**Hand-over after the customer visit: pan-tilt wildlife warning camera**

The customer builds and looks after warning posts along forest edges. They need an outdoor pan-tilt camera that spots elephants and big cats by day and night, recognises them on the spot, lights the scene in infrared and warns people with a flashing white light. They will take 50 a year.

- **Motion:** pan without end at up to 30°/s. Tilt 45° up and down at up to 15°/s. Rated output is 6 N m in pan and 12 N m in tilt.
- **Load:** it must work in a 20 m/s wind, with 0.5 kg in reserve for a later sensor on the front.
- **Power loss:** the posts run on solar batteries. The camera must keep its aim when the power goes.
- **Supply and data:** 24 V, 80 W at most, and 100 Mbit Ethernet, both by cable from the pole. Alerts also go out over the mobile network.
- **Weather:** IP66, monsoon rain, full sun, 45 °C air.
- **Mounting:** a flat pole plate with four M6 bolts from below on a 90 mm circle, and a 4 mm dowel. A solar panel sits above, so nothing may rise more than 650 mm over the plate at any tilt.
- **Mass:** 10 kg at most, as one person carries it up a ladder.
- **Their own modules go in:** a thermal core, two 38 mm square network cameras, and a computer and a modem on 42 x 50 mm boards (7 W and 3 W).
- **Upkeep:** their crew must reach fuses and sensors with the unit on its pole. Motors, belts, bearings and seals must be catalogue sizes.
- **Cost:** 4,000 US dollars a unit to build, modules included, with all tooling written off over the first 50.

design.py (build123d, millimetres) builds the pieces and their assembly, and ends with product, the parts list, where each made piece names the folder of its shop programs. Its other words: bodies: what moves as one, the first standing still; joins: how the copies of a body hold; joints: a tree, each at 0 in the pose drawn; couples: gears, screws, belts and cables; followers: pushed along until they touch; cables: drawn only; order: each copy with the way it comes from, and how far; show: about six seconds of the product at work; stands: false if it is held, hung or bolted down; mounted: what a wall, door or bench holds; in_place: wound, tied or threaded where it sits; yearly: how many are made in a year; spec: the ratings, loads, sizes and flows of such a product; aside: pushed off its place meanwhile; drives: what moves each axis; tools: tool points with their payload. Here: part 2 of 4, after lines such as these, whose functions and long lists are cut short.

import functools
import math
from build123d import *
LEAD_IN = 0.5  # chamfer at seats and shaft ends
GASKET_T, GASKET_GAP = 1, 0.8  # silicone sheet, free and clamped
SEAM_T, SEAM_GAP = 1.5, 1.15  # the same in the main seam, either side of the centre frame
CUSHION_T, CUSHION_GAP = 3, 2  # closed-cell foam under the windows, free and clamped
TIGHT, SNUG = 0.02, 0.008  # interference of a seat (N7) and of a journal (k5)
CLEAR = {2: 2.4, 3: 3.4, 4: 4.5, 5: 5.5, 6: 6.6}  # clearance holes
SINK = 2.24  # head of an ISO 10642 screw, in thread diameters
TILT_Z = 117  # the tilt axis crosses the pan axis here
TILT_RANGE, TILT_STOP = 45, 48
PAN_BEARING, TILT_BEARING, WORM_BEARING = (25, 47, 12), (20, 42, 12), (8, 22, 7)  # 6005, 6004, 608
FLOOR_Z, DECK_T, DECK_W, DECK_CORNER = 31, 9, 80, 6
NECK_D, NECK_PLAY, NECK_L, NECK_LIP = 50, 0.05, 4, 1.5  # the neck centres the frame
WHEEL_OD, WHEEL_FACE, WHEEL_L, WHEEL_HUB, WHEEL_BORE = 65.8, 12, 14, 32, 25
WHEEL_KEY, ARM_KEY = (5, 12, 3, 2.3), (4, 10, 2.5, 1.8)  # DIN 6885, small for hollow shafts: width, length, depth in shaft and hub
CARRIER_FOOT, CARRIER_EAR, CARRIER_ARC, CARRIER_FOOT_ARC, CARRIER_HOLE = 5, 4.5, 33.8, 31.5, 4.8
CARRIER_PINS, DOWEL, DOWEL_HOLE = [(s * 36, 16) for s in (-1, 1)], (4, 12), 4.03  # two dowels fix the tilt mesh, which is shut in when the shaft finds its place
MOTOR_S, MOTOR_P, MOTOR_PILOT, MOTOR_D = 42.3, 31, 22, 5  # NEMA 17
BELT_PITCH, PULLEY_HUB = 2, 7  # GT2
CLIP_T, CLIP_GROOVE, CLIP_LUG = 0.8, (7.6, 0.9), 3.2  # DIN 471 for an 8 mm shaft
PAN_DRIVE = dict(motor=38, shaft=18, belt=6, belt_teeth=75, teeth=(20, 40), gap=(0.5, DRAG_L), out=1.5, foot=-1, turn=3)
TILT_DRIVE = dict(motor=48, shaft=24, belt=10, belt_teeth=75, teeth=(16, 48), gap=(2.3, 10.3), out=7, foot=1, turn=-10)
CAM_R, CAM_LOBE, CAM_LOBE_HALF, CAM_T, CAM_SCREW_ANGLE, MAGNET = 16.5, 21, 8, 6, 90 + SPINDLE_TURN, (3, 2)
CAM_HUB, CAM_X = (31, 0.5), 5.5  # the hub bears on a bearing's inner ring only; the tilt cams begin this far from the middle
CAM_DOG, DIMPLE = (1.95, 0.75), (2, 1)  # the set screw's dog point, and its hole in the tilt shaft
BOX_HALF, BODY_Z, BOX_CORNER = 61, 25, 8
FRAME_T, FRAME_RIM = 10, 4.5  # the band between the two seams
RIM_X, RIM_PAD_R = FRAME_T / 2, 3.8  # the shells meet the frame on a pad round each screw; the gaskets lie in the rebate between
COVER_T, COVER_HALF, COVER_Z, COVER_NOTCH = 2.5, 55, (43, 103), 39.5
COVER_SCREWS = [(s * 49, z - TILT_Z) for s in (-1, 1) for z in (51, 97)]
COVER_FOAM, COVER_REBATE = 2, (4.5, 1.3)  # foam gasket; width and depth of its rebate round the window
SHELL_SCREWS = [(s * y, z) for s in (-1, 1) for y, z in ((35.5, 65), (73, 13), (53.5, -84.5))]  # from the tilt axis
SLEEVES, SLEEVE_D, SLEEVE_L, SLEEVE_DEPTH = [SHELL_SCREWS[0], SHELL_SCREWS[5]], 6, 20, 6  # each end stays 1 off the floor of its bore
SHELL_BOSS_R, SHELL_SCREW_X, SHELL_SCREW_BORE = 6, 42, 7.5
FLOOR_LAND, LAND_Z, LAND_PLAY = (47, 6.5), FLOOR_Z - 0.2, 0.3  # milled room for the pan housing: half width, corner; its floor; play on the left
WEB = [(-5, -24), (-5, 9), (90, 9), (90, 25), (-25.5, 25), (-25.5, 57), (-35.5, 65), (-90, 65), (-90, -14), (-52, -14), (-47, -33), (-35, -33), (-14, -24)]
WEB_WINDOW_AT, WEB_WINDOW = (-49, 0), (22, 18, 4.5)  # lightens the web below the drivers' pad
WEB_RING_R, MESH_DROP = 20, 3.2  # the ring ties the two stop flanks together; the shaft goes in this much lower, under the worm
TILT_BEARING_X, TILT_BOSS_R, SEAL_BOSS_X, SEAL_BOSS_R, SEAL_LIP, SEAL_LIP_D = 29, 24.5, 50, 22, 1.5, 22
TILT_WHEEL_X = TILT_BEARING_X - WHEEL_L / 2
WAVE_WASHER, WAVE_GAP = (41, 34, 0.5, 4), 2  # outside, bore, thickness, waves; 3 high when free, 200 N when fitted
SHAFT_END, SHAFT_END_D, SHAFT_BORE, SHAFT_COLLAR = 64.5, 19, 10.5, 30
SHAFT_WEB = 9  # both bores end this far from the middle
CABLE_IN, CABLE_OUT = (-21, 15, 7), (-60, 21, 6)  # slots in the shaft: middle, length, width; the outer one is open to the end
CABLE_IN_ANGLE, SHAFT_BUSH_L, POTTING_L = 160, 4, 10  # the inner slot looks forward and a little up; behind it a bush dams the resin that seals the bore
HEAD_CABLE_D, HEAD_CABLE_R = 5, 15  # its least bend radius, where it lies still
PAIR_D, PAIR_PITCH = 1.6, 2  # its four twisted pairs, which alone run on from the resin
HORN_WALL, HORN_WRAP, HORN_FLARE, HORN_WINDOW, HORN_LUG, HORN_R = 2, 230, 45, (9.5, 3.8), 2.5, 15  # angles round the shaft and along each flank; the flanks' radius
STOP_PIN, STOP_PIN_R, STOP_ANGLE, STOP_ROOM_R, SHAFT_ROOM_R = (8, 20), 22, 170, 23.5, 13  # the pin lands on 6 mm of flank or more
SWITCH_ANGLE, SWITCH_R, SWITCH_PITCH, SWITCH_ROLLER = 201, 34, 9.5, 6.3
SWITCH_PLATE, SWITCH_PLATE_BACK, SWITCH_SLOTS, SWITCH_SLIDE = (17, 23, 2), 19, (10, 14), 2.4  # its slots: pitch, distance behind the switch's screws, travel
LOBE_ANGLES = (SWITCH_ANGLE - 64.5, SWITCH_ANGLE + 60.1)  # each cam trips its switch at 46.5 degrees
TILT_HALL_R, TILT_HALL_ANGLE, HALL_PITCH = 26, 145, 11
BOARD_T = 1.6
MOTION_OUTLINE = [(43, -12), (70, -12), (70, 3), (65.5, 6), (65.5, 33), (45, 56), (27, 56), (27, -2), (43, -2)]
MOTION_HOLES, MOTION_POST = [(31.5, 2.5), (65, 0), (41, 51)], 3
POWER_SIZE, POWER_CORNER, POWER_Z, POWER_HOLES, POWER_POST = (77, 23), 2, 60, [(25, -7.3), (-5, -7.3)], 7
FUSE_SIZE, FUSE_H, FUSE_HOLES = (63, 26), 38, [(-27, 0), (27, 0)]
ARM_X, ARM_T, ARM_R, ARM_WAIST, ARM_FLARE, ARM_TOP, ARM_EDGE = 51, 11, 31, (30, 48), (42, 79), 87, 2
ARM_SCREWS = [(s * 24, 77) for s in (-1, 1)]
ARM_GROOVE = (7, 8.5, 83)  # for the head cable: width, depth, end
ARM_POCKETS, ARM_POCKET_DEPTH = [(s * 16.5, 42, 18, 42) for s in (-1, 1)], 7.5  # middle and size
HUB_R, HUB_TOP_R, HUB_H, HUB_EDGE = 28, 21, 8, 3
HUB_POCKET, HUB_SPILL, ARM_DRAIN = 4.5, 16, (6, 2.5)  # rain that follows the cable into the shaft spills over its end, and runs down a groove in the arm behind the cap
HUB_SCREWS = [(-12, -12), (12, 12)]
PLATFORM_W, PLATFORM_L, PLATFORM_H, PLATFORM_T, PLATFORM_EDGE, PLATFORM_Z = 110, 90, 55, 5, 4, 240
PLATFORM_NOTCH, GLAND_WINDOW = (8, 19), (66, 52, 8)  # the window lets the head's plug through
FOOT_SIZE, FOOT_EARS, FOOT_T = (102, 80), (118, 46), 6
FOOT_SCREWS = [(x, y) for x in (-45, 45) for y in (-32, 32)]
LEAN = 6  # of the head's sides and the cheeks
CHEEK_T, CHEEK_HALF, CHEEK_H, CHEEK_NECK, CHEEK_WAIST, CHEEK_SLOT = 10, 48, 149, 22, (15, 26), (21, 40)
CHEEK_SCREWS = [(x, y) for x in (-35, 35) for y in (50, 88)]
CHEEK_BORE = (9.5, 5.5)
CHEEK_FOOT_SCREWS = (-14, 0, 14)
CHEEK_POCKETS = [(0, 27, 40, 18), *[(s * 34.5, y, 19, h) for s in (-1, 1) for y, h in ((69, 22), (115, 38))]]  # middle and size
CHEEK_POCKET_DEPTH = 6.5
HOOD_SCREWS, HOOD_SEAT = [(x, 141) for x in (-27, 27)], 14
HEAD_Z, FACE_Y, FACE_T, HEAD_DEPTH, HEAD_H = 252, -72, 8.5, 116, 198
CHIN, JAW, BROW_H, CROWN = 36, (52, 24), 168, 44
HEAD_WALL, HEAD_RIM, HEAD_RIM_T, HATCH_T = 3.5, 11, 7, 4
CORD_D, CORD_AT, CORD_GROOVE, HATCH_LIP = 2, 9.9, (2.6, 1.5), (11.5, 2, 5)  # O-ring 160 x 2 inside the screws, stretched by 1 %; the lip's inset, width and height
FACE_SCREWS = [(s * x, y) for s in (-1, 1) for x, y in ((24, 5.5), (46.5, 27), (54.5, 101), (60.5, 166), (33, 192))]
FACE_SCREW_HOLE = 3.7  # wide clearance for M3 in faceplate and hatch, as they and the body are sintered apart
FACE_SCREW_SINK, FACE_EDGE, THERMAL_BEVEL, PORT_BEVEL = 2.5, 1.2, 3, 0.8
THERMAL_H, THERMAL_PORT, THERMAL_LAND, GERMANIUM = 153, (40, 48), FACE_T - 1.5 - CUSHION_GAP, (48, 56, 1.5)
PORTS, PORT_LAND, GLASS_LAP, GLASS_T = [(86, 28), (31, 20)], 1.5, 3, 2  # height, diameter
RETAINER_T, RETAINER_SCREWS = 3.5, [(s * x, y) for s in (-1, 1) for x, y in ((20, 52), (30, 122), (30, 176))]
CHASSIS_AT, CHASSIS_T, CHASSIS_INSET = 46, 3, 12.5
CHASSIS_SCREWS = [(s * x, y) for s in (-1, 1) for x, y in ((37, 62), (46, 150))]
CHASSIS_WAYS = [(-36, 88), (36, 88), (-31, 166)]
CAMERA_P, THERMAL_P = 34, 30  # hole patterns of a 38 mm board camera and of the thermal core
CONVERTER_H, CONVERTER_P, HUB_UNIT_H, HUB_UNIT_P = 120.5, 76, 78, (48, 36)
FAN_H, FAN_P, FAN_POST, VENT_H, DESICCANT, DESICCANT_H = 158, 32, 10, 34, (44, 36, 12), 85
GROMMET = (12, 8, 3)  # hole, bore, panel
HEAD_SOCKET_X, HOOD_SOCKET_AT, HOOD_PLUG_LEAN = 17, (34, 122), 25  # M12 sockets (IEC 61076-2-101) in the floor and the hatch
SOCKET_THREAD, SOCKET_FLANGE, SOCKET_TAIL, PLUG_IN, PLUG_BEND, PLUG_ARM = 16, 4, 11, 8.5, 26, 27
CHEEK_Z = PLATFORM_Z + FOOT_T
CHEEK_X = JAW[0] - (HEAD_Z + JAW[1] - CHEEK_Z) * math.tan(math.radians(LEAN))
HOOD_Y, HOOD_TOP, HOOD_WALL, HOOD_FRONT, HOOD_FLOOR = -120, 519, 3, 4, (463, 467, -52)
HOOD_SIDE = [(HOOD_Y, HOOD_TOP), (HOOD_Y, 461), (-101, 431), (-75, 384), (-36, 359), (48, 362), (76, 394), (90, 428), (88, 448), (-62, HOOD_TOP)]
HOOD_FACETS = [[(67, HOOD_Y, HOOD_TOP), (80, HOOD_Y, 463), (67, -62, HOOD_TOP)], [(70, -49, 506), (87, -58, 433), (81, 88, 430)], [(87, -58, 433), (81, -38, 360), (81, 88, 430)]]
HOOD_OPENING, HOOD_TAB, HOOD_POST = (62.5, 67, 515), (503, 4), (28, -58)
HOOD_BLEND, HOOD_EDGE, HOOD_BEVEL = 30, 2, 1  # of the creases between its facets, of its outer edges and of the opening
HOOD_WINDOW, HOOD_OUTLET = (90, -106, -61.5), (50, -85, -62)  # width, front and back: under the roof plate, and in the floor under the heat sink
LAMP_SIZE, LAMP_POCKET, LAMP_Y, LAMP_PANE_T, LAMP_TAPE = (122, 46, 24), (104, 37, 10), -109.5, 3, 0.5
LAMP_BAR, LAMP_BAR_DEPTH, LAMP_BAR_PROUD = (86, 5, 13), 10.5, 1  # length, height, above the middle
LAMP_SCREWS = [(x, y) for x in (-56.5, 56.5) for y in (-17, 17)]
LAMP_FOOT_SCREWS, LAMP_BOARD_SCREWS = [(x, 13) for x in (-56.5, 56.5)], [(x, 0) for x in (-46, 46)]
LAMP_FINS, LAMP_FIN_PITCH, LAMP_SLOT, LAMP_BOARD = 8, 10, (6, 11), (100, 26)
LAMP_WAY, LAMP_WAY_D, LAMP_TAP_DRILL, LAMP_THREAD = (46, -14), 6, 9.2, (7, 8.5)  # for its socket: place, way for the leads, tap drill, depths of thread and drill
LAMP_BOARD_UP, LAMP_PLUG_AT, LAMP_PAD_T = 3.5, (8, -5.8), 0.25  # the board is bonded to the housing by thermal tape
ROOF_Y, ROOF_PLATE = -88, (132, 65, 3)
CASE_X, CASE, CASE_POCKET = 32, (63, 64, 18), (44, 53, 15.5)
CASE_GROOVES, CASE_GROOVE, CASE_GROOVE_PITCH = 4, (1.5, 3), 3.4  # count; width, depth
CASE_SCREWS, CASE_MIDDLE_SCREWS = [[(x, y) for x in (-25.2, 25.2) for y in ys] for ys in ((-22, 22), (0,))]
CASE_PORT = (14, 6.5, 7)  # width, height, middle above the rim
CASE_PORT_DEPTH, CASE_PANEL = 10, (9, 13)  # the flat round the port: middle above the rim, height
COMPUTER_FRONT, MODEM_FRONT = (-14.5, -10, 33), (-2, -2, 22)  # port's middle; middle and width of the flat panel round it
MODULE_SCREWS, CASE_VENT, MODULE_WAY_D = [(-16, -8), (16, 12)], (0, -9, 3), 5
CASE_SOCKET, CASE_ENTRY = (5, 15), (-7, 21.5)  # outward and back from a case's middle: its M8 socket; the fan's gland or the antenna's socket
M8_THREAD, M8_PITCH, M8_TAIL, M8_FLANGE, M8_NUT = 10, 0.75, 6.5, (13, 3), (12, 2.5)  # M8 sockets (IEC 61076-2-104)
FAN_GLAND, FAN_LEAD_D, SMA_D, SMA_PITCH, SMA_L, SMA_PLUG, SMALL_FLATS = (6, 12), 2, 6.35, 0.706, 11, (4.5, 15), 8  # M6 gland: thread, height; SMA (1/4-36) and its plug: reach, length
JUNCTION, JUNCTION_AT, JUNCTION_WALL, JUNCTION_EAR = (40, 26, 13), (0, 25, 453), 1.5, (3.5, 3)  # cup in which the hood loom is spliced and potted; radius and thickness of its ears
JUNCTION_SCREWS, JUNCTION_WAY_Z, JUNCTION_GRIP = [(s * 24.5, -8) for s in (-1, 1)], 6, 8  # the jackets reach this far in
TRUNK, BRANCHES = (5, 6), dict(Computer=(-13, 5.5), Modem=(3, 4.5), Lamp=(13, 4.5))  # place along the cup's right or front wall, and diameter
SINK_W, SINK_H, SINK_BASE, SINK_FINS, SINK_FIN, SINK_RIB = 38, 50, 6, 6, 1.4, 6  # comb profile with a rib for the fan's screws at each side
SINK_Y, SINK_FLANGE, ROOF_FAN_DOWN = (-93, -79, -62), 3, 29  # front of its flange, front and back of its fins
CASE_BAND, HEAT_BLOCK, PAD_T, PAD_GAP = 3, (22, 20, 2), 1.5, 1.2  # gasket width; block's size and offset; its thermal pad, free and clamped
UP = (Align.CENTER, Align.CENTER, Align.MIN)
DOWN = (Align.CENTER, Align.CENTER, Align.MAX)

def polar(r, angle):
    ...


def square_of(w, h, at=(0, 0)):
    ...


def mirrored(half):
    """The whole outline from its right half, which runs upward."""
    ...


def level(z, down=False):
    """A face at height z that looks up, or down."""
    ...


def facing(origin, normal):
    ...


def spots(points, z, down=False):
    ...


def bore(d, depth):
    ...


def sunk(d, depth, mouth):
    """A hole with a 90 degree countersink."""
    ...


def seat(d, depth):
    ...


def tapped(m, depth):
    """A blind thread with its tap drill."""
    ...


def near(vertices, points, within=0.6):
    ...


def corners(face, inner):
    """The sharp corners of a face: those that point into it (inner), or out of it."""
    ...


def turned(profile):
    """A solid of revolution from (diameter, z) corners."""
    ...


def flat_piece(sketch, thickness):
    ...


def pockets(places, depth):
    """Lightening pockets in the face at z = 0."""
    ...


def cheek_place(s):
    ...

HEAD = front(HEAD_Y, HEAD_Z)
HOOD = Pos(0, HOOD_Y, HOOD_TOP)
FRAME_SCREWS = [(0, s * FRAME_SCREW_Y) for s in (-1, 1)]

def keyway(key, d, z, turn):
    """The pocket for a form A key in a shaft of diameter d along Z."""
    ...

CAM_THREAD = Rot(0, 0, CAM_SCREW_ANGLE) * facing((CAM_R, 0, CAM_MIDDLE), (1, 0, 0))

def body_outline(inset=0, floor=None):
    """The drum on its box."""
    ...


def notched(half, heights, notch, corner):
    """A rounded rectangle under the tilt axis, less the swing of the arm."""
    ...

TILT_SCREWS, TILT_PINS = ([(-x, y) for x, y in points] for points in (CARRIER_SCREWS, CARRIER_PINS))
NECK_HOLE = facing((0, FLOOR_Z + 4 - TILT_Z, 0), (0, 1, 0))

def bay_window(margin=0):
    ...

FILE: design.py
def rim_outline(web, gap):
    """The horseshoe of the shells' rim, with a gap at the pan neck."""
    with BuildSketch() as rim:
        add(body_outline())
        add(body_outline(FRAME_RIM, FLOOR_Z if web else LAND_Z), mode=Mode.SUBTRACT)
        with Locations(*SHELL_SCREWS):
            Circle(SHELL_BOSS_R)
        if web:
            add(body_outline(1) & Polygon(*WEB, align=None, mode=Mode.PRIVATE))
            Circle(WEB_RING_R)
            with Locations(TILT_SCREWS[0]):
                Circle(CARRIER_EAR)
        with Locations((0, BODY_Z - TILT_Z)):
            Rectangle(gap, 20, mode=Mode.SUBTRACT)
        fillet(corners(rim.face(), inner=True), 3.2)
    return rim.sketch


SWITCH = Rot(0, 0, SWITCH_ANGLE) * Pos(SWITCH_R, SWITCH_ROLLER) * Rot(0, 0, 90) * Rot(0, 180, 0)  # its roller looks at the shaft
SWITCH_HOLES, SWITCH_PLATE_SLOTS = [(s * SWITCH_PITCH / 2, 0) for s in (-1, 1)], [(s * SWITCH_SLOTS[0] / 2, -SWITCH_SLOTS[1]) for s in (-1, 1)]
SWITCH_SCREWS, SWITCH_PLATE_SCREWS = ([tuple((SWITCH * Pos(x, y)).position)[:2] for x, y in points] for points in (SWITCH_HOLES, SWITCH_PLATE_SLOTS))
TILT_HALL = Rot(0, 0, TILT_HALL_ANGLE) * Pos(TILT_HALL_R, 0) * Rot(0, 0, 90)
TILT_HALL_SCREWS = [tuple((TILT_HALL * Pos(s * HALL_PITCH / 2, 0)).position)[:2] for s in (-1, 1)]
MOTION_POSTS = [(-x, y) for x, y in MOTION_HOLES]


def make_switch_plate():
    """Carries a limit switch and slides toward the shaft, to take up the 0.8 mm by which such switches differ; it is set on the bench, against a gauge on the dowel sleeves."""
    with BuildPart() as plate:
        with BuildSketch():
            with Locations((0, -SWITCH_PLATE_BACK)):
                RectangleRounded(*SWITCH_PLATE[:2], 2, align=(Align.CENTER, Align.MIN))
            with Locations(*SWITCH_PLATE_SLOTS):
                SlotCenterToCenter(SWITCH_SLIDE, CLEAR[3] - 0.2, rotation=90, mode=Mode.SUBTRACT)
        extrude(amount=SWITCH_PLATE[2])
        with spots(SWITCH_HOLES, SWITCH_PLATE[2]):
            bore(2, SWITCH_PLATE[2])
    return plate.part


def make_centre_frame():
    with BuildSketch() as stop:  # the pin in the tilt shaft meets these flanks
        Circle(STOP_ROOM_R)
        for s in (-1, 1):
            with Locations(Rot(0, 0, STOP_ANGLE + s * TILT_STOP) * Pos(0, s * STOP_PIN[0] / 2)):
                Rectangle(60, 30, align=(Align.CENTER, Align.MIN if s > 0 else Align.MAX), mode=Mode.SUBTRACT)
        fillet(stop.vertices().sort_by_distance(polar(STOP_ROOM_R, STOP_ANGLE))[:2], 2.6)
    with BuildPart() as frame:
        with BuildSketch():
            add(rim_outline(True, NECK_D - 2))
            with Locations((0, -MESH_DROP / 2)):
                SlotCenterToCenter(MESH_DROP, 2 * SHAFT_ROOM_R, rotation=90, mode=Mode.SUBTRACT)
            add(stop.sketch, mode=Mode.SUBTRACT)
            with Locations(WEB_WINDOW_AT):
                RectangleRounded(*WEB_WINDOW, mode=Mode.SUBTRACT)
            for points, d in ((SHELL_SCREWS, CLEAR[4]), (SLEEVES, SLEEVE_D - TIGHT), (TILT_SCREWS, 4), (TILT_PINS, DOWEL[0] - TIGHT), (MOTION_POSTS + SWITCH_PLATE_SCREWS, 3), (TILT_HALL_SCREWS, 2)):
                with Locations(*points):
                    Circle(d / 2, mode=Mode.SUBTRACT)
        extrude(amount=FRAME_T / 2, both=True)
        with Locations(NECK_HOLE):
            bore(NECK_D, 15)
        with Locations(*[facing((y, BODY_Z - TILT_Z, 0), (0, -1, 0)) for _, y in FRAME_SCREWS]):
            sunk(CLEAR[4], 10, SINK * 4)
    return frame.part


def make_shell_gasket():
    """Its two ends butt against the neck's O-ring."""
    with BuildSketch() as gasket:
        add(rim_outline(False, 2 * math.sqrt((NECK_D / 2) ** 2 - (RIM_X + SEAM_GAP / 2) ** 2)))
        with Locations(*SHELL_SCREWS):
            Circle(RIM_PAD_R + 0.1, mode=Mode.SUBTRACT)
    return flat_piece(gasket.sketch, SEAM_T)


def make_side_cover():
    with BuildSketch() as outline:
        add(notched(COVER_HALF, COVER_Z, COVER_NOTCH, 5))
        with Locations(*COVER_SCREWS):
            Circle(CLEAR[3] / 2, mode=Mode.SUBTRACT)
    return flat_piece(outline.sketch, COVER_T)


def make_cover_gasket():
    return flat_piece(bay_window(COVER_REBATE[0] - 0.2) - bay_window(), COVER_FOAM)


def bare_board(outline, holes):
    with BuildPart() as board:
        with BuildSketch():
            Polygon(*outline, align=None)
            with Locations(*holes):
                Circle(1.6, mode=Mode.SUBTRACT)
        extrude(amount=BOARD_T)
    return board.part


def rectangle_of(w, h):
    return mirrored([(w / 2, -h / 2), (w / 2, h / 2)])


def make_motion_board():
    return bare_board(MOTION_OUTLINE, MOTION_HOLES)


def power_outline():
    w, h, c = POWER_SIZE[0] / 2, POWER_SIZE[1] / 2, POWER_CORNER
    return mirrored([(w - c, -h), (w, c - h), (w, h - c), (w - c, h)])


def make_power_board():
    return bare_board(power_outline(), POWER_HOLES)


def make_fuse_board():
    return bare_board(rectangle_of(*FUSE_SIZE), FUSE_HOLES)


# ================================================================ tilt shaft, arms, platform and fork
ARM_KEY_X = ARM_X + ARM_T / 2
COLLAR_X = CAM_X + CAM_T
TILT_CAMS = [Pos(0, 0, z) * Rot(0, 0, angle) for z, angle in zip((CAM_X, -COLLAR_X), LOBE_ANGLES)]
DIMPLES = [cam * CAM_THREAD * level(WHEEL_BORE / 2 - CAM_R) for cam in TILT_CAMS]
STOP_HOLE = Rot(0, 0, STOP_ANGLE) * facing((WHEEL_BORE / 2, 0, 0), (1, 0, 0))


def shaft_profile():
    journal, wheel, c = TILT_BEARING[0] + SNUG, TILT_BEARING_X - WHEEL_L, LEAD_IN
    end = [(SHAFT_END_D - 2 * c, SHAFT_END), (SHAFT_END_D, SHAFT_END - c), (SHAFT_END_D, ARM_X + c), (journal, ARM_X)]
    return [*end, (journal, TILT_BEARING_X - 0.2), (WHEEL_BORE, TILT_BEARING_X - 0.2), (WHEEL_BORE, wheel), (SHAFT_COLLAR, wheel), (SHAFT_COLLAR, COLLAR_X), (WHEEL_BORE, COLLAR_X),
            (WHEEL_BORE, c - TILT_BEARING_X), (WHEEL_BORE - 2 * c, -TILT_BEARING_X), (journal, -TILT_BEARING_X), *[(d, -z) for d, z in reversed(end)]]


def make_tilt_shaft():
    blind = [(0, SHAFT_WEB - 0.18 * SHAFT_BORE), (SHAFT_BORE, SHAFT_WEB), (SHAFT_BORE, SHAFT_END)]
    with BuildPart() as shaft:
        add(turned([*blind, *shaft_profile(), *[(d, -z) for d, z in reversed(blind)]]))
        keyway(WHEEL_KEY, WHEEL_BORE, TILT_WHEEL_X - 0.3, -90)
        for s in (-1, 1):
            keyway(ARM_KEY, SHAFT_END_D, s * ARM_KEY_X, -90)
        for (z, length, width), angle in ((CABLE_IN, CABLE_IN_ANGLE), (CABLE_OUT, 90)):
            with BuildSketch(Plane((0, 0, z), x_dir=(0, 0, 1), z_dir=(*polar(1, angle), 0))):
                SlotOverall(length, width)
            extrude(amount=WHEEL_BORE, mode=Mode.SUBTRACT)
        with Locations(STOP_HOLE):
            bore(STOP_PIN[0] - TIGHT, WHEEL_BORE / 2)
        with Locations(*DIMPLES):
            bore(*DIMPLE)
    return shaft.part


def make_cable_horn():
    """Snaps onto the tilt shaft over the inner slot, which lies on +X; the head cable's pairs roll on its flanks and bend no tighter than they."""
    r, flank, (length, width) = WHEEL_BORE / 2, HORN_R, HORN_WINDOW
    centre = Vector(r + 1, width / 2 + flank)
    on_flank = lambda radius, angle: centre + polar(radius, angle - 90)
    with BuildPart() as horn:
        with BuildSketch(Plane((r - HORN_LUG, 0, 0), x_dir=(0, 0, 1), z_dir=(1, 0, 0))):  # two lugs stand in the ends of the slot
            SlotOverall(CABLE_IN[1] - 0.4, CABLE_IN[2] - 0.4)
            Rectangle(length, CABLE_IN[2], mode=Mode.SUBTRACT)
        extrude(amount=HORN_LUG + 1)
        with BuildSketch():
            Circle(r + HORN_WALL)
            Circle(r, mode=Mode.SUBTRACT)
            with Locations((polar(r, HORN_WRAP / 2)[0], 0)):
                Rectangle(2 * r, 4 * r, align=(Align.MAX, Align.CENTER), mode=Mode.SUBTRACT)
        extrude(amount=(CABLE_IN[1] - 0.4) / 2, both=True)
        with BuildSketch():
            with BuildLine():
                ThreePointArc(*[on_flank(flank, HORN_FLARE * k / 2) for k in range(3)])
                Polyline(on_flank(flank, HORN_FLARE), on_flank(flank - HORN_WALL, HORN_FLARE), polar(r + 1, 40), polar(r + 1, 25), on_flank(flank, 0))
            make_face()
            mirror(about=Plane.XZ)
        extrude(amount=length / 2, both=True)
        Box(2 * r, width, length, align=(Align.MIN, Align.CENTER, Align.CENTER), mode=Mode.SUBTRACT)
    return horn.part


PAIRS = square_of(PAIR_PITCH, PAIR_PITCH)


def make_shaft_potting():
    """Polyurethane, poured with the shaft on end: it embeds the end of the head cable's jacket and each pair, so that it seals the bore and the cable and holds both."""
    with BuildPart() as resin:
        Cylinder(SHAFT_BORE / 2 - 0.02, POTTING_L, align=DOWN)
        with Locations(level(-POTTING_L, down=True)):
            bore(HEAD_CABLE_D, POTTING_L / 2)
        with spots(PAIRS, 0):
            bore(PAIR_D, POTTING_L / 2)
    return resin.part


ARM_STEP = (PLATFORM_Z - PLATFORM_H - TILT_Z, PLATFORM_W / 2 - ARM_X)  # the platform's flange stands in this rebate


def make_side_arm():
    with BuildPart() as arm:
        with BuildSketch() as outline:
            with BuildLine():
                CenterArc((0, 0), ARM_R, -90, 90)
                flank = Line((ARM_R, 0), ARM_WAIST)
                TangentArc(ARM_WAIST, ARM_FLARE, tangent=flank % 1)
                Polyline(ARM_FLARE, (ARM_FLARE[0], ARM_TOP), (0, ARM_TOP))
                mirror(about=Plane.YZ)
            make_face()
            fillet(near(outline.vertices(), mirrored([ARM_FLARE, (ARM_FLARE[0], ARM_TOP)])), 4)
        extrude(amount=ARM_T, dir=(0, 0, 1))
        fillet(arm.edges().group_by(Axis.Z)[-1], ARM_EDGE)
        with Locations((0, ARM_STEP[0])):
            Box(100, 30, ARM_STEP[1], align=(Align.CENTER, Align.MIN, Align.MIN), mode=Mode.SUBTRACT)
        with Locations(level(0, down=True)):
            seat(SHAFT_END_D + 0.02, ARM_T)
        Box(ARM_KEY[0], SHAFT_END_D / 2 + ARM_KEY[3], ARM_T, align=(Align.CENTER, Align.MAX, Align.MIN), mode=Mode.SUBTRACT)
        with BuildSketch():
            with Locations((0, ARM_GROOVE[2] / 2)):
                SlotOverall(ARM_GROOVE[2], ARM_GROOVE[0], rotation=90)
        extrude(amount=ARM_GROOVE[1], mode=Mode.SUBTRACT)
        with BuildSketch(Plane.XY.offset(ARM_T)):
            SlotCenterPoint((0, -ARM_R), (0, -HUB_SPILL), ARM_DRAIN[0])
        extrude(amount=-ARM_DRAIN[1], mode=Mode.SUBTRACT)
        pockets(ARM_POCKETS, ARM_POCKET_DEPTH)
        with spots(ARM_SCREWS, ARM_T):
            bore(CLEAR[4], ARM_T)
        with spots(HUB_SCREWS, 0, down=True):
            sunk(CLEAR[3], ARM_T, SINK * 3)
        with Locations(facing((-ARM_R - 1, 0, ARM_T / 2), (-1, 0, 0))):  # set screw
            bore(5, ARM_R)
    return arm.part


def make_hub_cap():
    with BuildPart() as cap:
        with BuildSketch(Plane.XZ) as section:
            Polygon((0, 0), (HUB_R, 0), (HUB_R, 1), (HUB_TOP_R, HUB_H), (0, HUB_H), align=None)
            fillet(near(section.vertices(), [(HUB_TOP_R, HUB_H)]), HUB_EDGE)
        revolve(axis=Axis.Z)
        with Locations(level(0, down=True)):
            seat(SHAFT_END_D + 0.1, HUB_POCKET)
        with BuildSketch():
            SlotCenterPoint((0, -HUB_SPILL / 2), (0, 0), ARM_DRAIN[0])
        extrude(amount=HUB_POCKET, mode=Mode.SUBTRACT)
        with spots(HUB_SCREWS, 0, down=True):
            tapped(3, 5.8)
    return cap.part


def channel_section():
    with BuildSketch() as section:
        Rectangle(PLATFORM_W, PLATFORM_H, align=(Align.CENTER, Align.MIN))
        fillet(section.vertices().group_by(Axis.Y)[0], PLATFORM_EDGE)
        with Locations((0, PLATFORM_T)):
            Rectangle(PLATFORM_W - 2 * PLATFORM_T, PLATFORM_H, align=(Align.CENTER, Align.MIN), mode=Mode.SUBTRACT)
    return section.sketch


def make_platform():
    """A length of channel along Z; its legs hang toward +Y."""
    with BuildPart() as platform:
        extrude(channel_section(), amount=PLATFORM_L / 2, both=True)
        with BuildSketch(Plane.XZ):
            RectangleRounded(*GLAND_WINDOW)
        extrude(amount=-PLATFORM_T, mode=Mode.SUBTRACT)
        with Locations(*[facing((x, 0, y), (0, -1, 0)) for x, y in FOOT_SCREWS]):
            bore(5, PLATFORM_T)
        with Locations(*[facing((s * PLATFORM_W / 2, PLATFORM_Z - TILT_Z - z, y), (s, 0, 0)) for s in (-1, 1) for y, z in ARM_SCREWS]):
            bore(4, PLATFORM_T)
        with BuildSketch(Plane.YZ):
            with Locations((PLATFORM_H, 0)):
                SlotOverall(2 * PLATFORM_NOTCH[1], PLATFORM_NOTCH[0])
        extrude(amount=-PLATFORM_W, mode=Mode.SUBTRACT)
    return platform.part


CHEEK_FEET = [(s * (CHEEK_X + CHEEK_T / 2), y) for s in (-1, 1) for y in CHEEK_FOOT_SCREWS]


def make_fork_foot():
    with BuildPart() as foot:
        with BuildSketch() as outline:
            RectangleRounded(*FOOT_SIZE, 6)
            RectangleRounded(*FOOT_EARS, 2)
            fillet(corners(outline.face(), inner=True), 4)
            RectangleRounded(*GLAND_WINDOW, mode=Mode.SUBTRACT)
            with Locations(*FOOT_SCREWS):
                Circle(CLEAR[5] / 2, mode=Mode.SUBTRACT)
        extrude(amount=FOOT_T)
        with spots(CHEEK_FEET, 0, down=True):
            sunk(CLEAR[4], FOOT_T, SINK * 4)
    return foot.part


def make_fork_cheek():
    """Its inner face lies at z = 0; the foot is bevelled so that it leans with the head's side."""
    half = [(CHEEK_NECK, 0), (CHEEK_NECK, CHEEK_WAIST[0]), (CHEEK_HALF, CHEEK_WAIST[1]), (CHEEK_HALF, CHEEK_H)]
    standing = cheek_place(1).inverse()
    with BuildPart() as cheek:
        with BuildSketch() as outline:
            Polygon(*mirrored(half), align=None)
            with Locations((0, CHEEK_SLOT[1])):
                RectangleRounded(2 * CHEEK_SLOT[0], CHEEK_H, 10, align=(Align.CENTER, Align.MIN), mode=Mode.SUBTRACT)
            fillet(near(outline.vertices(), mirrored([*half[1:], (CHEEK_SLOT[0], CHEEK_H)])), 6.5)
        extrude(amount=CHEEK_T)
        split(bisect_by=Plane(standing * level(CHEEK_Z)), keep=Keep.TOP)
        pockets(CHEEK_POCKETS, CHEEK_POCKET_DEPTH)
        with spots(CHEEK_SCREWS, CHEEK_T):
            bore(*CHEEK_BORE)
            bore(CLEAR[5], CHEEK_T)
        with spots(HOOD_SCREWS, CHEEK_T):
            bore(3, CHEEK_T)
        with Locations(*[standing * Pos(x, y) * level(CHEEK_Z, down=True) for x, y in CHEEK_FEET if x > 0]):
            tapped(4, 11.5)
    return cheek.part


# ================================================================ head: X to the right, Y up from its underside, Z forward
def head_outline(inset=0):
    brow = JAW[0] + (BROW_H - JAW[1]) * math.tan(math.radians(LEAN))
    with BuildSketch() as outline:
        Polygon(*mirrored([(CHIN, 0), JAW, (brow, BROW_H), (CROWN, HEAD_H)]), align=None)
        if inset:
            offset(amount=-inset, kind=Kind.INTERSECTION)
        fillet(outline.vertices(), max(10 - inset, 6))
    return outline.sketch


CHEEK_INSERTS = [cheek_place(s) * Pos(x, y) for s in (-1, 1) for x, y in CHEEK_SCREWS]
HEAD_SOCKET = Location(Plane((HEAD_SOCKET_X, 0, HEAD_Z), x_dir=(-1, 0, 0), z_dir=(0, 0, -1)))


def make_head_body():
    inward = HEAD.inverse()
    with BuildPart() as room:
        extrude(head_outline(HEAD_RIM), amount=-HEAD_DEPTH)
        extrude(Pos(0, 0, -HEAD_RIM_T) * head_outline(HEAD_WALL), amount=2 * HEAD_RIM_T - HEAD_DEPTH)
        with Locations(*[inward * place for place in CHEEK_INSERTS]):
            Cylinder(7, 11, align=DOWN, mode=Mode.SUBTRACT)
        with BuildSketch(Plane.XY.offset(-CHASSIS_AT)):  # lugs for the chassis
            with Locations(*[(x + math.copysign(15, x), y) for x, y in CHASSIS_SCREWS]):
                SlotCenterToCenter(30, 12)
        extrude(amount=9, mode=Mode.SUBTRACT)
    with BuildPart() as body:
        extrude(head_outline(), amount=-HEAD_DEPTH)
        add(room.part, mode=Mode.SUBTRACT)
        with spots(FACE_SCREWS, 0):
            bore(4, 5.5)
        with spots(FACE_SCREWS, -HEAD_DEPTH, down=True):
            bore(4, 5.5)
        with spots(CHASSIS_SCREWS, -CHASSIS_AT, down=True):
            bore(5, 9)
        with Locations(*[inward * place for place in CHEEK_INSERTS]):
            bore(6, 9)
        with Locations(inward * HEAD_SOCKET):
            bore(SOCKET_THREAD + 0.3, HEAD_WALL)
    return body.part


def head_band(inset, width):
    return head_outline(inset) - head_outline(inset + width)


def cord_groove():
    return head_band(CORD_AT - CORD_GROOVE[0] / 2, CORD_GROOVE[0])


def make_faceplate():
    with BuildPart() as plate:
        extrude(head_outline(), amount=FACE_T)
        fillet(plate.edges().group_by(Axis.Z)[-1], FACE_EDGE)
        extrude(cord_groove(), amount=CORD_GROOVE[1], dir=(0, 0, 1), mode=Mode.SUBTRACT)
        with BuildSketch():
            with Locations((0, THERMAL_H)):
                RectangleRounded(*THERMAL_PORT, 2)
        extrude(amount=FACE_T, mode=Mode.SUBTRACT)
        chamfer(min(plate.faces().sort_by(Axis.Z)[-1].inner_wires(), key=lambda w: w.length).edges(), THERMAL_BEVEL)
        with Locations((0, THERMAL_H)):
            Box(GERMANIUM[0] + 0.6, GERMANIUM[1] + 0.6, FACE_T - THERMAL_LAND, align=UP, mode=Mode.SUBTRACT)
        for height, d in PORTS:
            with spots([(0, height)], FACE_T):
                sunk(d, FACE_T, d + 2 * PORT_BEVEL)
            with spots([(0, height)], 0, down=True):
                seat(d + 2 * GLASS_LAP + 0.6, FACE_T - PORT_LAND)
        with spots(FACE_SCREWS, FACE_T):
            bore(6.2, FACE_SCREW_SINK)
            bore(FACE_SCREW_HOLE, FACE_T)
        with spots(RETAINER_SCREWS, 0, down=True):
            bore(2.3, 6.6)
    return plate.part


def make_thermal_gasket():
    with BuildSketch() as gasket:
        Rectangle(*GERMANIUM[:2])
        RectangleRounded(*THERMAL_PORT, 2, mode=Mode.SUBTRACT)
    return flat_piece(gasket.sketch, CUSHION_T)


def make_port_gasket(d):
    with BuildSketch() as gasket:
        Circle(d / 2 + GLASS_LAP)
        Circle(d / 2, mode=Mode.SUBTRACT)
    return flat_piece(gasket.sketch, CUSHION_T)


def make_upper_port_gasket():
    return make_port_gasket(PORTS[0][1])


def make_lower_port_gasket():
    return make_port_gasket(PORTS[1][1])


GLASS_Z = FACE_T - PORT_LAND - CUSHION_GAP - GLASS_T


def make_window_retainer():
    """Presses all three windows on their gaskets; its black collars shade the lenses."""
    with BuildPart() as retainer:
        with BuildSketch() as outline:
            Polygon(*mirrored([(16, 14), (26, 50), (36, 120), (36, 184)]), align=None)
            fillet(outline.vertices(), 5)
            with Locations((0, THERMAL_H)):
                RectangleRounded(THERMAL_PORT[0] + 2, THERMAL_PORT[1] + 2, 2, mode=Mode.SUBTRACT)
            with Locations(*RETAINER_SCREWS):
                Circle(CLEAR[3] / 2, mode=Mode.SUBTRACT)
        extrude(amount=-RETAINER_T)
        for height, d in PORTS:
            with Locations((0, height)):
                Cylinder(d / 2 + GLASS_LAP, GLASS_Z, align=UP)
                Cylinder(d / 2, 4 * RETAINER_T, mode=Mode.SUBTRACT)
    return retainer.part


FAN_SCREWS = square_of(FAN_P, FAN_P, (0, FAN_H))


def make_rear_hatch():
    """Its inner face lies at z = 0."""
    with BuildPart() as hatch:
        extrude(head_outline(), amount=-HATCH_T)
        chamfer(hatch.edges().group_by(Axis.Z)[0], 0.8)
        extrude(cord_groove(), amount=CORD_GROOVE[1], dir=(0, 0, -1), mode=Mode.SUBTRACT)
        extrude(head_band(*HATCH_LIP[:2]), amount=HATCH_LIP[2], dir=(0, 0, 1))  # locates it, and keeps it straight between the screws
        with spots(FACE_SCREWS, 0):
            bore(FACE_SCREW_HOLE, HATCH_T)
        with Locations(*FAN_SCREWS):
            Cylinder(3.5, FAN_POST, align=UP)
        with spots(FAN_SCREWS, FAN_POST):
            bore(2.3, 8)
        with Locations((0, DESICCANT_H)):  # open-topped pocket with a window, for the desiccant
            Box(DESICCANT[0] + 4.6, DESICCANT[1] + 4, DESICCANT[2] + 2.3, align=UP)
        with Locations((0, DESICCANT_H + 2)):
            Box(DESICCANT[0] + 0.6, DESICCANT[1] + 4, DESICCANT[2] + 0.3, align=UP, mode=Mode.SUBTRACT)
            Box(DESICCANT[0] - 10, DESICCANT[1] - 10, 20, align=UP, mode=Mode.SUBTRACT)
        with spots([(0, VENT_H)], 0):
            bore(12.3, HATCH_T)
        with spots([HOOD_SOCKET_AT], 0):
            bore(SOCKET_THREAD + 0.3, HATCH_T)
    return hatch.part


CAMERA_SCREWS = [p for height, _ in PORTS for p in square_of(CAMERA_P, CAMERA_P, (0, height))]
THERMAL_SCREWS = square_of(THERMAL_P, THERMAL_P, (0, THERMAL_H))
CONVERTER_SCREWS = [(s * CONVERTER_P / 2, CONVERTER_H) for s in (-1, 1)]
HUB_UNIT_SCREWS = square_of(*HUB_UNIT_P, (0, HUB_UNIT_H))
FUSE_POSTS = [(x, FUSE_H + y) for x, y in FUSE_HOLES]

def make_sensor_chassis():
    with BuildPart() as chassis:
        with BuildSketch():
            add(head_outline(CHASSIS_INSET))
            with Locations((0, CHASSIS_INSET + 4)):  # tab for the lower camera
                RectangleRounded(44, 10, 1, align=(Align.CENTER, Align.CENTER))
            for points, d in ((CHASSIS_SCREWS, CLEAR[4]), (CAMERA_SCREWS, CLEAR[2]), (THERMAL_SCREWS + HUB_UNIT_SCREWS, CLEAR[3]), (CONVERTER_SCREWS + FUSE_POSTS, 3), (CHASSIS_WAYS, GROMMET[0])):
                with Locations(*points):
                    Circle(d / 2, mode=Mode.SUBTRACT)
        extrude(amount=CHASSIS_T)
    return chassis.part


# ================================================================ hood: its origin is the middle of its upper front edge
def hood_form(profile, inset):
    """A side profile, cut to the hood's three facets on each side."""
    with BuildPart() as form:
        with BuildSketch(Plane.YZ):
            Polygon(*[(y - HOOD_Y, z - HOOD_TOP) for y, z in profile], align=None)
        extrude(amount=100, both=True)
        for facet in HOOD_FACETS:
            for s in (-1, 1):
                a, b, c = (Vector(s * x, y - HOOD_Y, z - HOOD_TOP) for x, y, z in facet)
                normal = (b - a).cross(c - a).normalized()
                normal *= math.copysign(1, s * normal.X)
                split(bisect_by=Plane(a - normal * inset, z_dir=normal), keep=Keep.BOTTOM)
    return form.part


HOOD_SEATS = [cheek_place(s) * Pos(x, y, HOOD_SEAT) for s in (-1, 1) for x, y in HOOD_SCREWS]


def on_both_cases(points):
    return [(s * CASE_X + x, y) for s in (-1, 1) for x, y in points]


ROOF_CASE_SCREWS, ROOF_VENTS, ROOF_MODULE_SCREWS = (on_both_cases(points) for points in (CASE_SCREWS, [CASE_VENT[:2]], MODULE_SCREWS))
ROOF_SOCKETS, ROOF_ENTRIES = ([(s * (CASE_X + x), y) for s in (-1, 1)] for x, y in (CASE_SOCKET, CASE_ENTRY))
SINK_SCREWS, ROOF_SCREWS = on_both_cases(CASE_MIDDLE_SCREWS)[1:3], on_both_cases(CASE_MIDDLE_SCREWS)[::3]
ROOF_UNDERSIDE = [(HOOD_SIDE[8][0] - HOOD_WALL, HOOD_SIDE[8][1] - 2), (HOOD_SIDE[9][0] - 0.7, HOOD_TOP - HOOD_WALL)]


def make_hood():
    inward, w = HOOD.inverse(), HOOD_WALL
    under, floor, floor_end = HOOD_FLOOR
    (rear_y, rear_z), (_, tail_z) = HOOD_SIDE[7:9]
    room = [(HOOD_Y - 20, under), (HOOD_Y - 20, 340), (rear_y + 20, 340), (rear_y + 20, rear_z), (rear_y - w, rear_z), *ROOF_UNDERSIDE,
            (HOOD_Y + HOOD_FRONT, HOOD_TOP - w), (HOOD_Y + HOOD_FRONT, floor), (floor_end, floor), (floor_end, under)]
    with BuildPart() as hood:
        add(hood_form(HOOD_SIDE, 0))
        facets = [face for face in hood.faces() if abs(face.normal_at().X) > 0.5]
        fillet([e for e in hood.edges() if sum(e in face.edges() for face in facets) == 2], HOOD_BLEND)
        fillet([e for e in hood.edges() if abs(e.center().X) > 1 and any(e in face.edges() for face in hood.faces() if abs(face.normal_at().X) < 0.01 and face.bounding_box().min.Z > tail_z - HOOD_TOP - 1)], HOOD_EDGE)
        add(hood_form(room, w), mode=Mode.SUBTRACT)
        with BuildSketch(Plane.XZ) as opening:
            Polygon(*mirrored([(HOOD_OPENING[1], floor - HOOD_TOP), (HOOD_OPENING[0], HOOD_OPENING[2] - HOOD_TOP)]), align=None)
            fillet(opening.vertices(), 1.5)
        extrude(amount=-HOOD_FRONT, mode=Mode.SUBTRACT)
        chamfer(hood.faces().sort_by(Axis.Y)[0].inner_wires()[0].edges(), HOOD_BEVEL)
        with Locations((-LAMP_SIZE[0] / 2 - 0.3, 0, HOOD_TAB[0] - HOOD_TOP)):  # locating lug on the left
            Box(5, HOOD_FRONT, HOOD_TAB[1], align=(Align.MAX, Align.MIN, Align.CENTER))
        for (width, start, end), top, depth in ((HOOD_WINDOW, HOOD_TOP, w + 1), (HOOD_OUTLET, floor, floor - under)):
            with BuildSketch(Plane.XY.offset(top - HOOD_TOP)):
                with Locations((0, (start + end) / 2 - HOOD_Y)):
                    RectangleRounded(width, end - start, 2)
            extrude(amount=-depth, mode=Mode.SUBTRACT)
        with Locations(*[inward * place for place in HOOD_SEATS]):
            Cylinder(5.5, HOOD_SEAT - CHEEK_T, align=DOWN)
            Cylinder(5.5, 2, align=UP)
            Cylinder(3, 12, align=UP, mode=Mode.SUBTRACT)
            bore(CLEAR[3], HOOD_SEAT)
        with Locations(*[inward * Pos(s * HOOD_POST[0], HOOD_POST[1], under) for s in (-1, 1)]):  # these rest on the head
            Cylinder(5, under - HEAD_Z - HEAD_H, align=DOWN)
        with Locations(inward * Pos(0, ROOF_Y)):
            with spots(ROOF_SCREWS, HOOD_TOP):
                bore(CLEAR[3], w)
            with spots(ROOF_SCREWS, floor):  # for the driver; they also drain the floor
                bore(7, floor - under)
        with Locations(*[inward * Pos(x, LAMP_Y + y, floor) for x, y in LAMP_FOOT_SCREWS]):
            bore(CLEAR[4], floor - under)
        ears = inward * Pos(JUNCTION_AT) * level(JUNCTION[2])
        with BuildSketch(Plane(ears)):  # posts for the loom's junction
            with Locations(*JUNCTION_SCREWS):
                Circle(JUNCTION_EAR[0])
        extrude(until=Until.NEXT)
        with Locations(ears):
            with spots(JUNCTION_SCREWS, 0, down=True):
                bore(2.3, 8)
    return hood.part


JUNCTION_WAYS = [(facing((JUNCTION[0] / 2, TRUNK[0], JUNCTION_WAY_Z), (1, 0, 0)), TRUNK[1]), *[(facing((x, -JUNCTION[1] / 2, JUNCTION_WAY_Z), (0, -1, 0)), d) for x, d in BRANCHES.values()]]


def junction_room(play=0):
    with BuildSketch(Plane.XY.offset(JUNCTION_WALL)) as room:
        RectangleRounded(*[size - 2 * JUNCTION_WALL - play for size in JUNCTION[:2]], 2)
    return room.sketch


def make_junction_cup():
    """The hood loom's trunk and its three branches are pushed through its walls, spliced inside and potted."""
    (w, depth, h), (ear_r, ear_t), (ear_x, ear_y) = JUNCTION, JUNCTION_EAR, JUNCTION_SCREWS[1]
    with BuildPart() as cup:
        with BuildSketch():
            RectangleRounded(w, depth, 2 + JUNCTION_WALL)
        extrude(amount=h)
        with BuildSketch(Plane.XY.offset(h)):
            with Locations((0, ear_y)):
                SlotCenterToCenter(2 * ear_x, 2 * ear_r)
        extrude(amount=-ear_t)
        extrude(junction_room(), amount=h, mode=Mode.SUBTRACT)
        with spots(JUNCTION_SCREWS, h):
            bore(CLEAR[3], ear_t)
        for place, d in JUNCTION_WAYS:
            with Locations(place):
                bore(d + 0.2, JUNCTION_WALL + 1)
    return cup.part


def make_junction_resin():
    with BuildPart() as resin:
        extrude(junction_room(0.04), amount=JUNCTION[2] - JUNCTION_WALL - 1)
        for place, d in JUNCTION_WAYS:
            with Locations(place):
                bore(d, JUNCTION_GRIP)
    return resin.part


def make_lamp_housing():
    """Its front lies at z = 0."""
    w, h, depth = LAMP_SIZE
    with BuildPart() as housing:
        with BuildSketch():
            RectangleRounded(w, h, 3)
        extrude(amount=-depth)
        with BuildSketch():
            RectangleRounded(*LAMP_POCKET[:2], 4.5)
        extrude(amount=-LAMP_POCKET[2], mode=Mode.SUBTRACT)
        with Locations((0, 0, -depth)):  # cooling fins
            with GridLocations(LAMP_FIN_PITCH, 0, LAMP_FINS, 1):
                Box(LAMP_SLOT[0], h, LAMP_SLOT[1], align=UP, mode=Mode.SUBTRACT)
        with spots(LAMP_SCREWS, 0):
            tapped(3, 7.5)
        with spots([(x, y + LAMP_BOARD_UP) for x, y in LAMP_BOARD_SCREWS], -LAMP_POCKET[2]):
            tapped(3, 5.2)
        with spots([LAMP_WAY], -depth, down=True):
            bore(M8_THREAD, LAMP_THREAD[0])
            bore(LAMP_TAP_DRILL, LAMP_THREAD[1])
            bore(LAMP_WAY_D, depth)
        with Locations(*[facing((x, -h / 2, -y), (0, -1, 0)) for x, y in LAMP_FOOT_SCREWS]):
            tapped(4, 9.5)
    return housing.part


def lamp_front():
    with BuildSketch() as outline:
        RectangleRounded(*LAMP_SIZE[:2], 3)
        with Locations(*LAMP_SCREWS):
            Circle(CLEAR[3] / 2, mode=Mode.SUBTRACT)
    return outline.sketch


def make_lamp_gasket():
    """Double-sided acrylic foam tape."""
    return flat_piece(lamp_front() - RectangleRounded(*LAMP_POCKET[:2], 4.5), LAMP_TAPE)


def make_lamp_pane():
    """Black acrylic that passes 850 nm."""
    return flat_piece(lamp_front() - Pos(0, LAMP_BAR[2]) * Rectangle(LAMP_BAR[0] + 0.2, LAMP_BAR[1] + 0.2), LAMP_PANE_T)


def make_lamp_bar():
    """Light guide of the white warning light: a strip of clear sheet whose back edge stands 1.3 clear of the LEDs."""
    return flat_piece(Rectangle(LAMP_BAR[0], LAMP_BAR_DEPTH), LAMP_BAR[1])


def make_lamp_board():
    return bare_board(rectangle_of(*LAMP_BOARD), LAMP_BOARD_SCREWS)


def make_lamp_pad():
    with BuildSketch() as tape:
        Rectangle(*LAMP_BOARD)
        with Locations(*LAMP_BOARD_SCREWS):
            Circle(CLEAR[3] / 2, mode=Mode.SUBTRACT)
    return flat_piece(tape.sketch, LAMP_PAD_T)


def make_roof_plate():
    with BuildPart() as plate:
        with BuildSketch():
            RectangleRounded(*ROOF_PLATE[:2], 2)
            for points, d in ((ROOF_SCREWS + SINK_SCREWS, CLEAR[3]), (ROOF_SOCKETS, M8_THREAD + 0.2), (ROOF_ENTRIES[:1], FAN_GLAND[0] + 0.2), (ROOF_ENTRIES[1:], SMA_D + 0.15), (ROOF_VENTS, CASE_VENT[2])):
                with Locations(*points):
                    Circle(d / 2, mode=Mode.SUBTRACT)
        extrude(amount=ROOF_PLATE[2])
        with spots(ROOF_MODULE_SCREWS + ROOF_CASE_SCREWS, 0, down=True):
            sunk(CLEAR[3], ROOF_PLATE[2], SINK * 3)
    return plate.part


def sink_section():
    """Its base lies under y = 0 and its fins hang down."""
    inside = SINK_W - 2 * SINK_RIB
    slot = (inside - SINK_FINS * SINK_FIN) / (SINK_FINS + 1)
    with BuildSketch() as section:
        Rectangle(SINK_W, SINK_H, align=(Align.CENTER, Align.MAX))
        with Locations((0, -SINK_BASE)):
            with GridLocations(slot + SINK_FIN, 0, SINK_FINS + 1, 1):
                Rectangle(slot, SINK_H, align=(Align.CENTER, Align.MAX), mode=Mode.SUBTRACT)
    return section.sketch


ROOF_FAN_SCREWS = square_of(FAN_P, FAN_P, (0, -ROOF_FAN_DOWN))


def make_roof_sink():
    """Hangs under the roof plate in the hood's shade; its back, with the fan, lies at z = 0 and Z points forward."""
    flange, fins, back = SINK_Y
    with BuildPart() as sink:
        extrude(sink_section(), amount=back - flange)
        with Locations((0, -SINK_FLANGE, back - fins)):
            Box(SINK_W, SINK_H, fins - flange, align=(Align.CENTER, Align.MAX, Align.MIN), mode=Mode.SUBTRACT)
        with Locations(*[facing((x, 0, back - ROOF_Y - y), (0, 1, 0)) for x, y in SINK_SCREWS]):
            bore(CLEAR[3], SINK_FLANGE)
        with spots(ROOF_FAN_SCREWS, 0, down=True):
            tapped(3, 7.5)
    return sink.part


def case_band(margin=0):
    with BuildSketch() as band:
        RectangleRounded(CASE_POCKET[0] + 2 * (CASE_BAND + margin), CASE_POCKET[1] + 2 * (CASE_BAND + margin), 4.5 + CASE_BAND + margin)
        with Locations(*CASE_SCREWS, *CASE_MIDDLE_SCREWS):
            Circle(4 + margin)
    return band.sketch


def make_case_gasket():
    with BuildSketch() as gasket:
        add(case_band())
        RectangleRounded(*CASE_POCKET[:2], 4.5, mode=Mode.SUBTRACT)
        with Locations(*CASE_SCREWS, *CASE_MIDDLE_SCREWS):
            Circle(CLEAR[3] / 2, mode=Mode.SUBTRACT)
    return flat_piece(gasket.sketch, GASKET_T)


CASE_GROOVE_Z = [CASE[2] - CASE_GROOVE_PITCH * (k + 1) for k in range(CASE_GROOVES)]


def make_roof_case(port_x, panel_x, panel_w):
    w, depth, h = CASE
    with BuildPart() as case:
        with BuildSketch():
            RectangleRounded(w, depth, 2)
        extrude(amount=h)
        with BuildSketch(*[Plane.XY.offset(z) for z in CASE_GROOVE_Z]):
            Rectangle(w + 2, depth + 2)
            Rectangle(w - 2 * CASE_GROOVE[1], depth - 2 * CASE_GROOVE[1], mode=Mode.SUBTRACT)
        extrude(amount=CASE_GROOVE[0], mode=Mode.SUBTRACT)
        with BuildSketch():
            RectangleRounded(*CASE_POCKET[:2], 4.5)
        extrude(amount=CASE_POCKET[2], mode=Mode.SUBTRACT)
        extrude(case_band(0.2), amount=GASKET_GAP, dir=(0, 0, 1), mode=Mode.SUBTRACT)  # outside this rebate the rim stands on the plate, and passes its heat on
        with BuildSketch(Plane.XZ.offset(depth / 2)):
            with Locations((panel_x, CASE_PANEL[0])):
                RectangleRounded(panel_w, CASE_PANEL[1], 2)
        extrude(amount=-CASE_GROOVE[1], mode=Mode.SUBTRACT)
        with BuildSketch(Plane.XZ.offset(depth / 2)):
            with Locations((port_x, CASE_PORT[2])):
                RectangleRounded(*CASE_PORT[:2], 1.6)
        extrude(amount=-CASE_PORT_DEPTH, mode=Mode.SUBTRACT)
        with spots(CASE_SCREWS + CASE_MIDDLE_SCREWS, 0, down=True):
            tapped(3, 8)
    return case.part


def make_computer_case():
    return make_roof_case(*COMPUTER_FRONT)


def make_modem_case():
    return make_roof_case(*MODEM_FRONT)


# ================================================================ bought parts
KEY_SIZE = {2: 1.5, 3: 2.5, 4: 3, 5: 4}


@functools.cache
def make_screw(kind, d, length):
    """cap: ISO 4762, button: ISO 7380, flat: ISO 10642, set: ISO 4026, dog: ISO 4028, pan: ISO 7045 or a tapping screw."""
    tip = [(d, CAM_DOG[1] - length), (CAM_DOG[0], CAM_DOG[1] - length), (CAM_DOG[0], -length)] if kind == "dog" else [(d, 0.12 * d - length), (0.76 * d, -length)]
    across = 1.75 * d if d > 5 else 1.9 * d
    head = {"cap": [(0, d), (1.5 * d + 0.7, d), (1.5 * d + 1, 0.9 * d), (1.5 * d + 1, 0), (d, 0)],
            "button": [(0, 0.55 * d), (0.8 * d, 0.55 * d), (1.4 * d, 0.38 * d), (across, 0.08 * d), (across, 0), (d, 0)],
            "pan": [(0, 0.8 * d), (1.1 * d, 0.8 * d), (1.87 * d, 0.36 * d), (1.87 * d, 0), (d, 0)],
            "flat": [(0, 0), (SINK * d, 0), (d, -0.62 * d)]}.get(kind, [(0, 0), (d, 0)])
    with BuildPart() as screw:
        add(turned([*head, *tip, (0, -length)]))
        with BuildSketch(Plane.XY.offset(head[0][1])):
            if kind == "pan":
                Rectangle(d, 0.25 * d)
                Rectangle(0.25 * d, d)
            else:
                RegularPolygon({"cap": KEY_SIZE.get(d), "set": d / 2, "dog": d / 2}.get(kind, 0.62 * d) / 2, 6, major_radius=False)
        extrude(amount=-0.45 * d, mode=Mode.SUBTRACT)
    return screw.part


def make_tube(outer, inner, length):
    with BuildPart() as tube:
        Cylinder(outer / 2, length, align=UP)
        if inner:
            Cylinder(inner / 2, length, align=UP, mode=Mode.SUBTRACT)
    return tube.part


def make_insert(d, length):
    return turned([(d, 0), (d + 1, 0), (d + 1, -length), (d, -length)])


def make_pin(d, length):
    return turned([(0, 0), (0.8 * d, 0), (d, 0.1 * d), (d, length - 0.1 * d), (0.8 * d, length), (0, length)])


def make_key(key):
    return flat_piece(SlotOverall(key[1], key[0]), key[0])


def make_nut(d, flats, height):
    with BuildPart() as nut:
        with BuildSketch():
            RegularPolygon(flats / 2, 6, major_radius=False)
            Circle(d / 2, mode=Mode.SUBTRACT)
        extrude(amount=height)
    return nut.part


def make_standoff(length):
    with BuildPart() as post:
        with BuildSketch():
            RegularPolygon(2.75, 6, major_radius=False)
        extrude(amount=length)
        Cylinder(1.5, 6, align=DOWN)
        with Locations(level(length)):
            bore(3, min(length - 1, 6))
    return post.part


def make_inner_ring(size):
    d, outside, width = size
    return make_tube(d + 0.32 * (outside - d), d, width)


def make_outer_ring(size):
    """With its balls and shields."""
    d, outside, width = size
    inner, land = d + 0.32 * (outside - d) + 0.5, outside - 0.3 * (outside - d)
    return turned([(inner, 0.3), (land, 0.3), (land, 0), (outside, 0), (outside, width), (land, width), (land, width - 0.3), (inner, width - 0.3)])


def make_lip_seal(size):
    """The air side lies at z = 0."""
    d, outside, w = size
    case = [(0.93, 0), (1, 0.1), (1, 0.9), (0.93, 1), (0.76, 1), (0.72, 0.95), (0.72, 0.28)]
    lip = [(0.3, 0.28), (0.25, 0.42), (0.36, 0.6), (0.36, 0.88), (0.23, 0.95), (0, 0.72), (0.205, 0.28), (0.22, 0)]
    return turned([(d + a * (outside + 0.15 - d), b * w) for a, b in case] + [(d + 2 * a * w, b * w) for a, b in lip])


def make_o_ring(size):
    with BuildPart() as ring:
        Torus(sum(size) / 2, size[1] / 2)
    return ring.part


def make_head_cord():
    way = head_outline(CORD_AT).wire()
    with BuildPart() as cord:
        with BuildSketch(Plane(way @ 0, z_dir=way % 0)):
            Circle(CORD_D / 2)
        sweep(path=way)
    return cord.part


def make_wave_washer(size):
    """Its middle plane lies at z = 0; it presses a tenth into each face."""
    outside, inside, t, waves = size
    rise = (WAVE_GAP + 0.2 - t) / 2
    rims = [Edge.make_spline([(*polar(d / 2, a), rise * math.cos(math.radians(waves * a)) - t / 2) for a in range(0, 360, 15)], periodic=True) for d in (outside, inside)]
    with BuildPart() as washer:
        add(Solid.extrude(Face.make_surface_from_curves(*rims), (0, 0, t)))
    return washer.part


def motor_slice(top, length):
    with BuildPart() as block:
        with Locations((0, 0, top)):
            Box(MOTOR_S, MOTOR_S, length, align=DOWN)
        chamfer(block.edges().filter_by(Axis.Z), 4.5)
    return block.part


def make_motor_caps(drive):
    with BuildPart() as caps:
        add(motor_slice(0, 8))
        add(motor_slice(9 - drive["motor"], 9))
        Cylinder(MOTOR_PILOT / 2, 2, align=UP)
        with Locations(level(2)):
            bore(MOTOR_D + 0.1, 9)
        with spots(square_of(MOTOR_P, MOTOR_P), 0):
            bore(3, 4.5)
        with Locations((0, -MOTOR_S / 2, -drive["motor"])):  # where the leads come out
            Box(6.5, 8, 14, mode=Mode.SUBTRACT)
    return caps.part


def make_motor_stator(drive):
    return motor_slice(-8, drive["motor"] - 17)


def make_motor_shaft(drive):
    with BuildPart() as shaft:
        add(turned([(0, -6.8), (MOTOR_D, -6.8), (MOTOR_D, drive["shaft"] - 0.3), (MOTOR_D - 0.6, drive["shaft"]), (0, drive["shaft"])]))
        with Locations((0, MOTOR_D / 2 - 0.5, 3)):
            Box(MOTOR_D, 1, drive["shaft"], align=(Align.CENTER, Align.MIN, Align.MIN), mode=Mode.SUBTRACT)
    return shaft.part


# hub: its diameter; neck: its length; at: height of the set screws, which in the hubless 40 and 48 lie in the teeth
PULLEYS = {16: dict(bore=MOTOR_D, hub=14, neck=PULLEY_HUB, flange=14, screw=3, at=3.5), 20: dict(bore=MOTOR_D, hub=16, neck=PULLEY_HUB, flange=16, screw=3, at=3.5),
           40: dict(bore=WORM_BEARING[0], hub=24, neck=0, flange=0, screw=4, at=3.5), 48: dict(bore=WORM_BEARING[0], hub=30, neck=0, flange=0, screw=4, at=5.5)}


def make_pulley(teeth, drive):
    size, face, r = PULLEYS[teeth], drive["belt"] + 1, teeth * BELT_PITCH / (2 * math.pi) - 0.254
    with BuildPart() as pulley:
        with BuildSketch(Plane.XY.offset(size["neck"] + bool(size["flange"]))):
            Circle(r)
            with PolarLocations(r - 0.1, teeth):
                Circle(0.65, mode=Mode.SUBTRACT)
        extrude(amount=face)
        if size["neck"]:
            Cylinder(size["hub"] / 2, size["neck"], align=UP)
            with Locations((0, 0, size["neck"]), (0, 0, size["neck"] + 1 + face)):
                Cylinder(size["flange"] / 2, 1, align=UP)
        Cylinder(size["bore"] / 2, 50, mode=Mode.SUBTRACT)
        with Locations(*[facing((*polar(size["hub"] / 2 + 1, a), size["at"]), (*polar(1, a), 0)) for a in (0, 90)]):
            bore(size["screw"], size["hub"] / 2)
    return pulley.part


def pulley_screws(k, places):
    """One bears on the round of the shaft, the other on its flat."""
    sizes = [PULLEYS[drive["teeth"][k]] for drive in (PAN_DRIVE, TILT_DRIVE)]
    return [place * facing((*polar(size["bore"] / 2 - flat + 4, a), size["at"]), (*polar(1, a), 0)) for place, size in zip(places, sizes) for a, flat in ((0, 0), (90, 0.5))]


def make_circlip():
    """As it sits in its groove, with the gap at -Y."""
    r = CLIP_GROOVE[0] / 2
    with BuildPart() as clip:
        with BuildSketch():
            with Locations((0, 0.3)):
                Circle(r + 1.2)
            with Locations((0, -r / 2)):
                Rectangle(6.6, r + CLIP_LUG, align=(Align.CENTER, Align.MAX))
            Circle(r + CLIP_LUG, mode=Mode.INTERSECT)
            Circle(r, mode=Mode.SUBTRACT)
            Rectangle(1.8, 2 * (r + CLIP_LUG), align=(Align.CENTER, Align.MAX), mode=Mode.SUBTRACT)
            with Locations((-2.1, -5.4), (2.1, -5.4)):
                Circle(0.6, mode=Mode.SUBTRACT)
        extrude(amount=CLIP_T)
    return clip.part
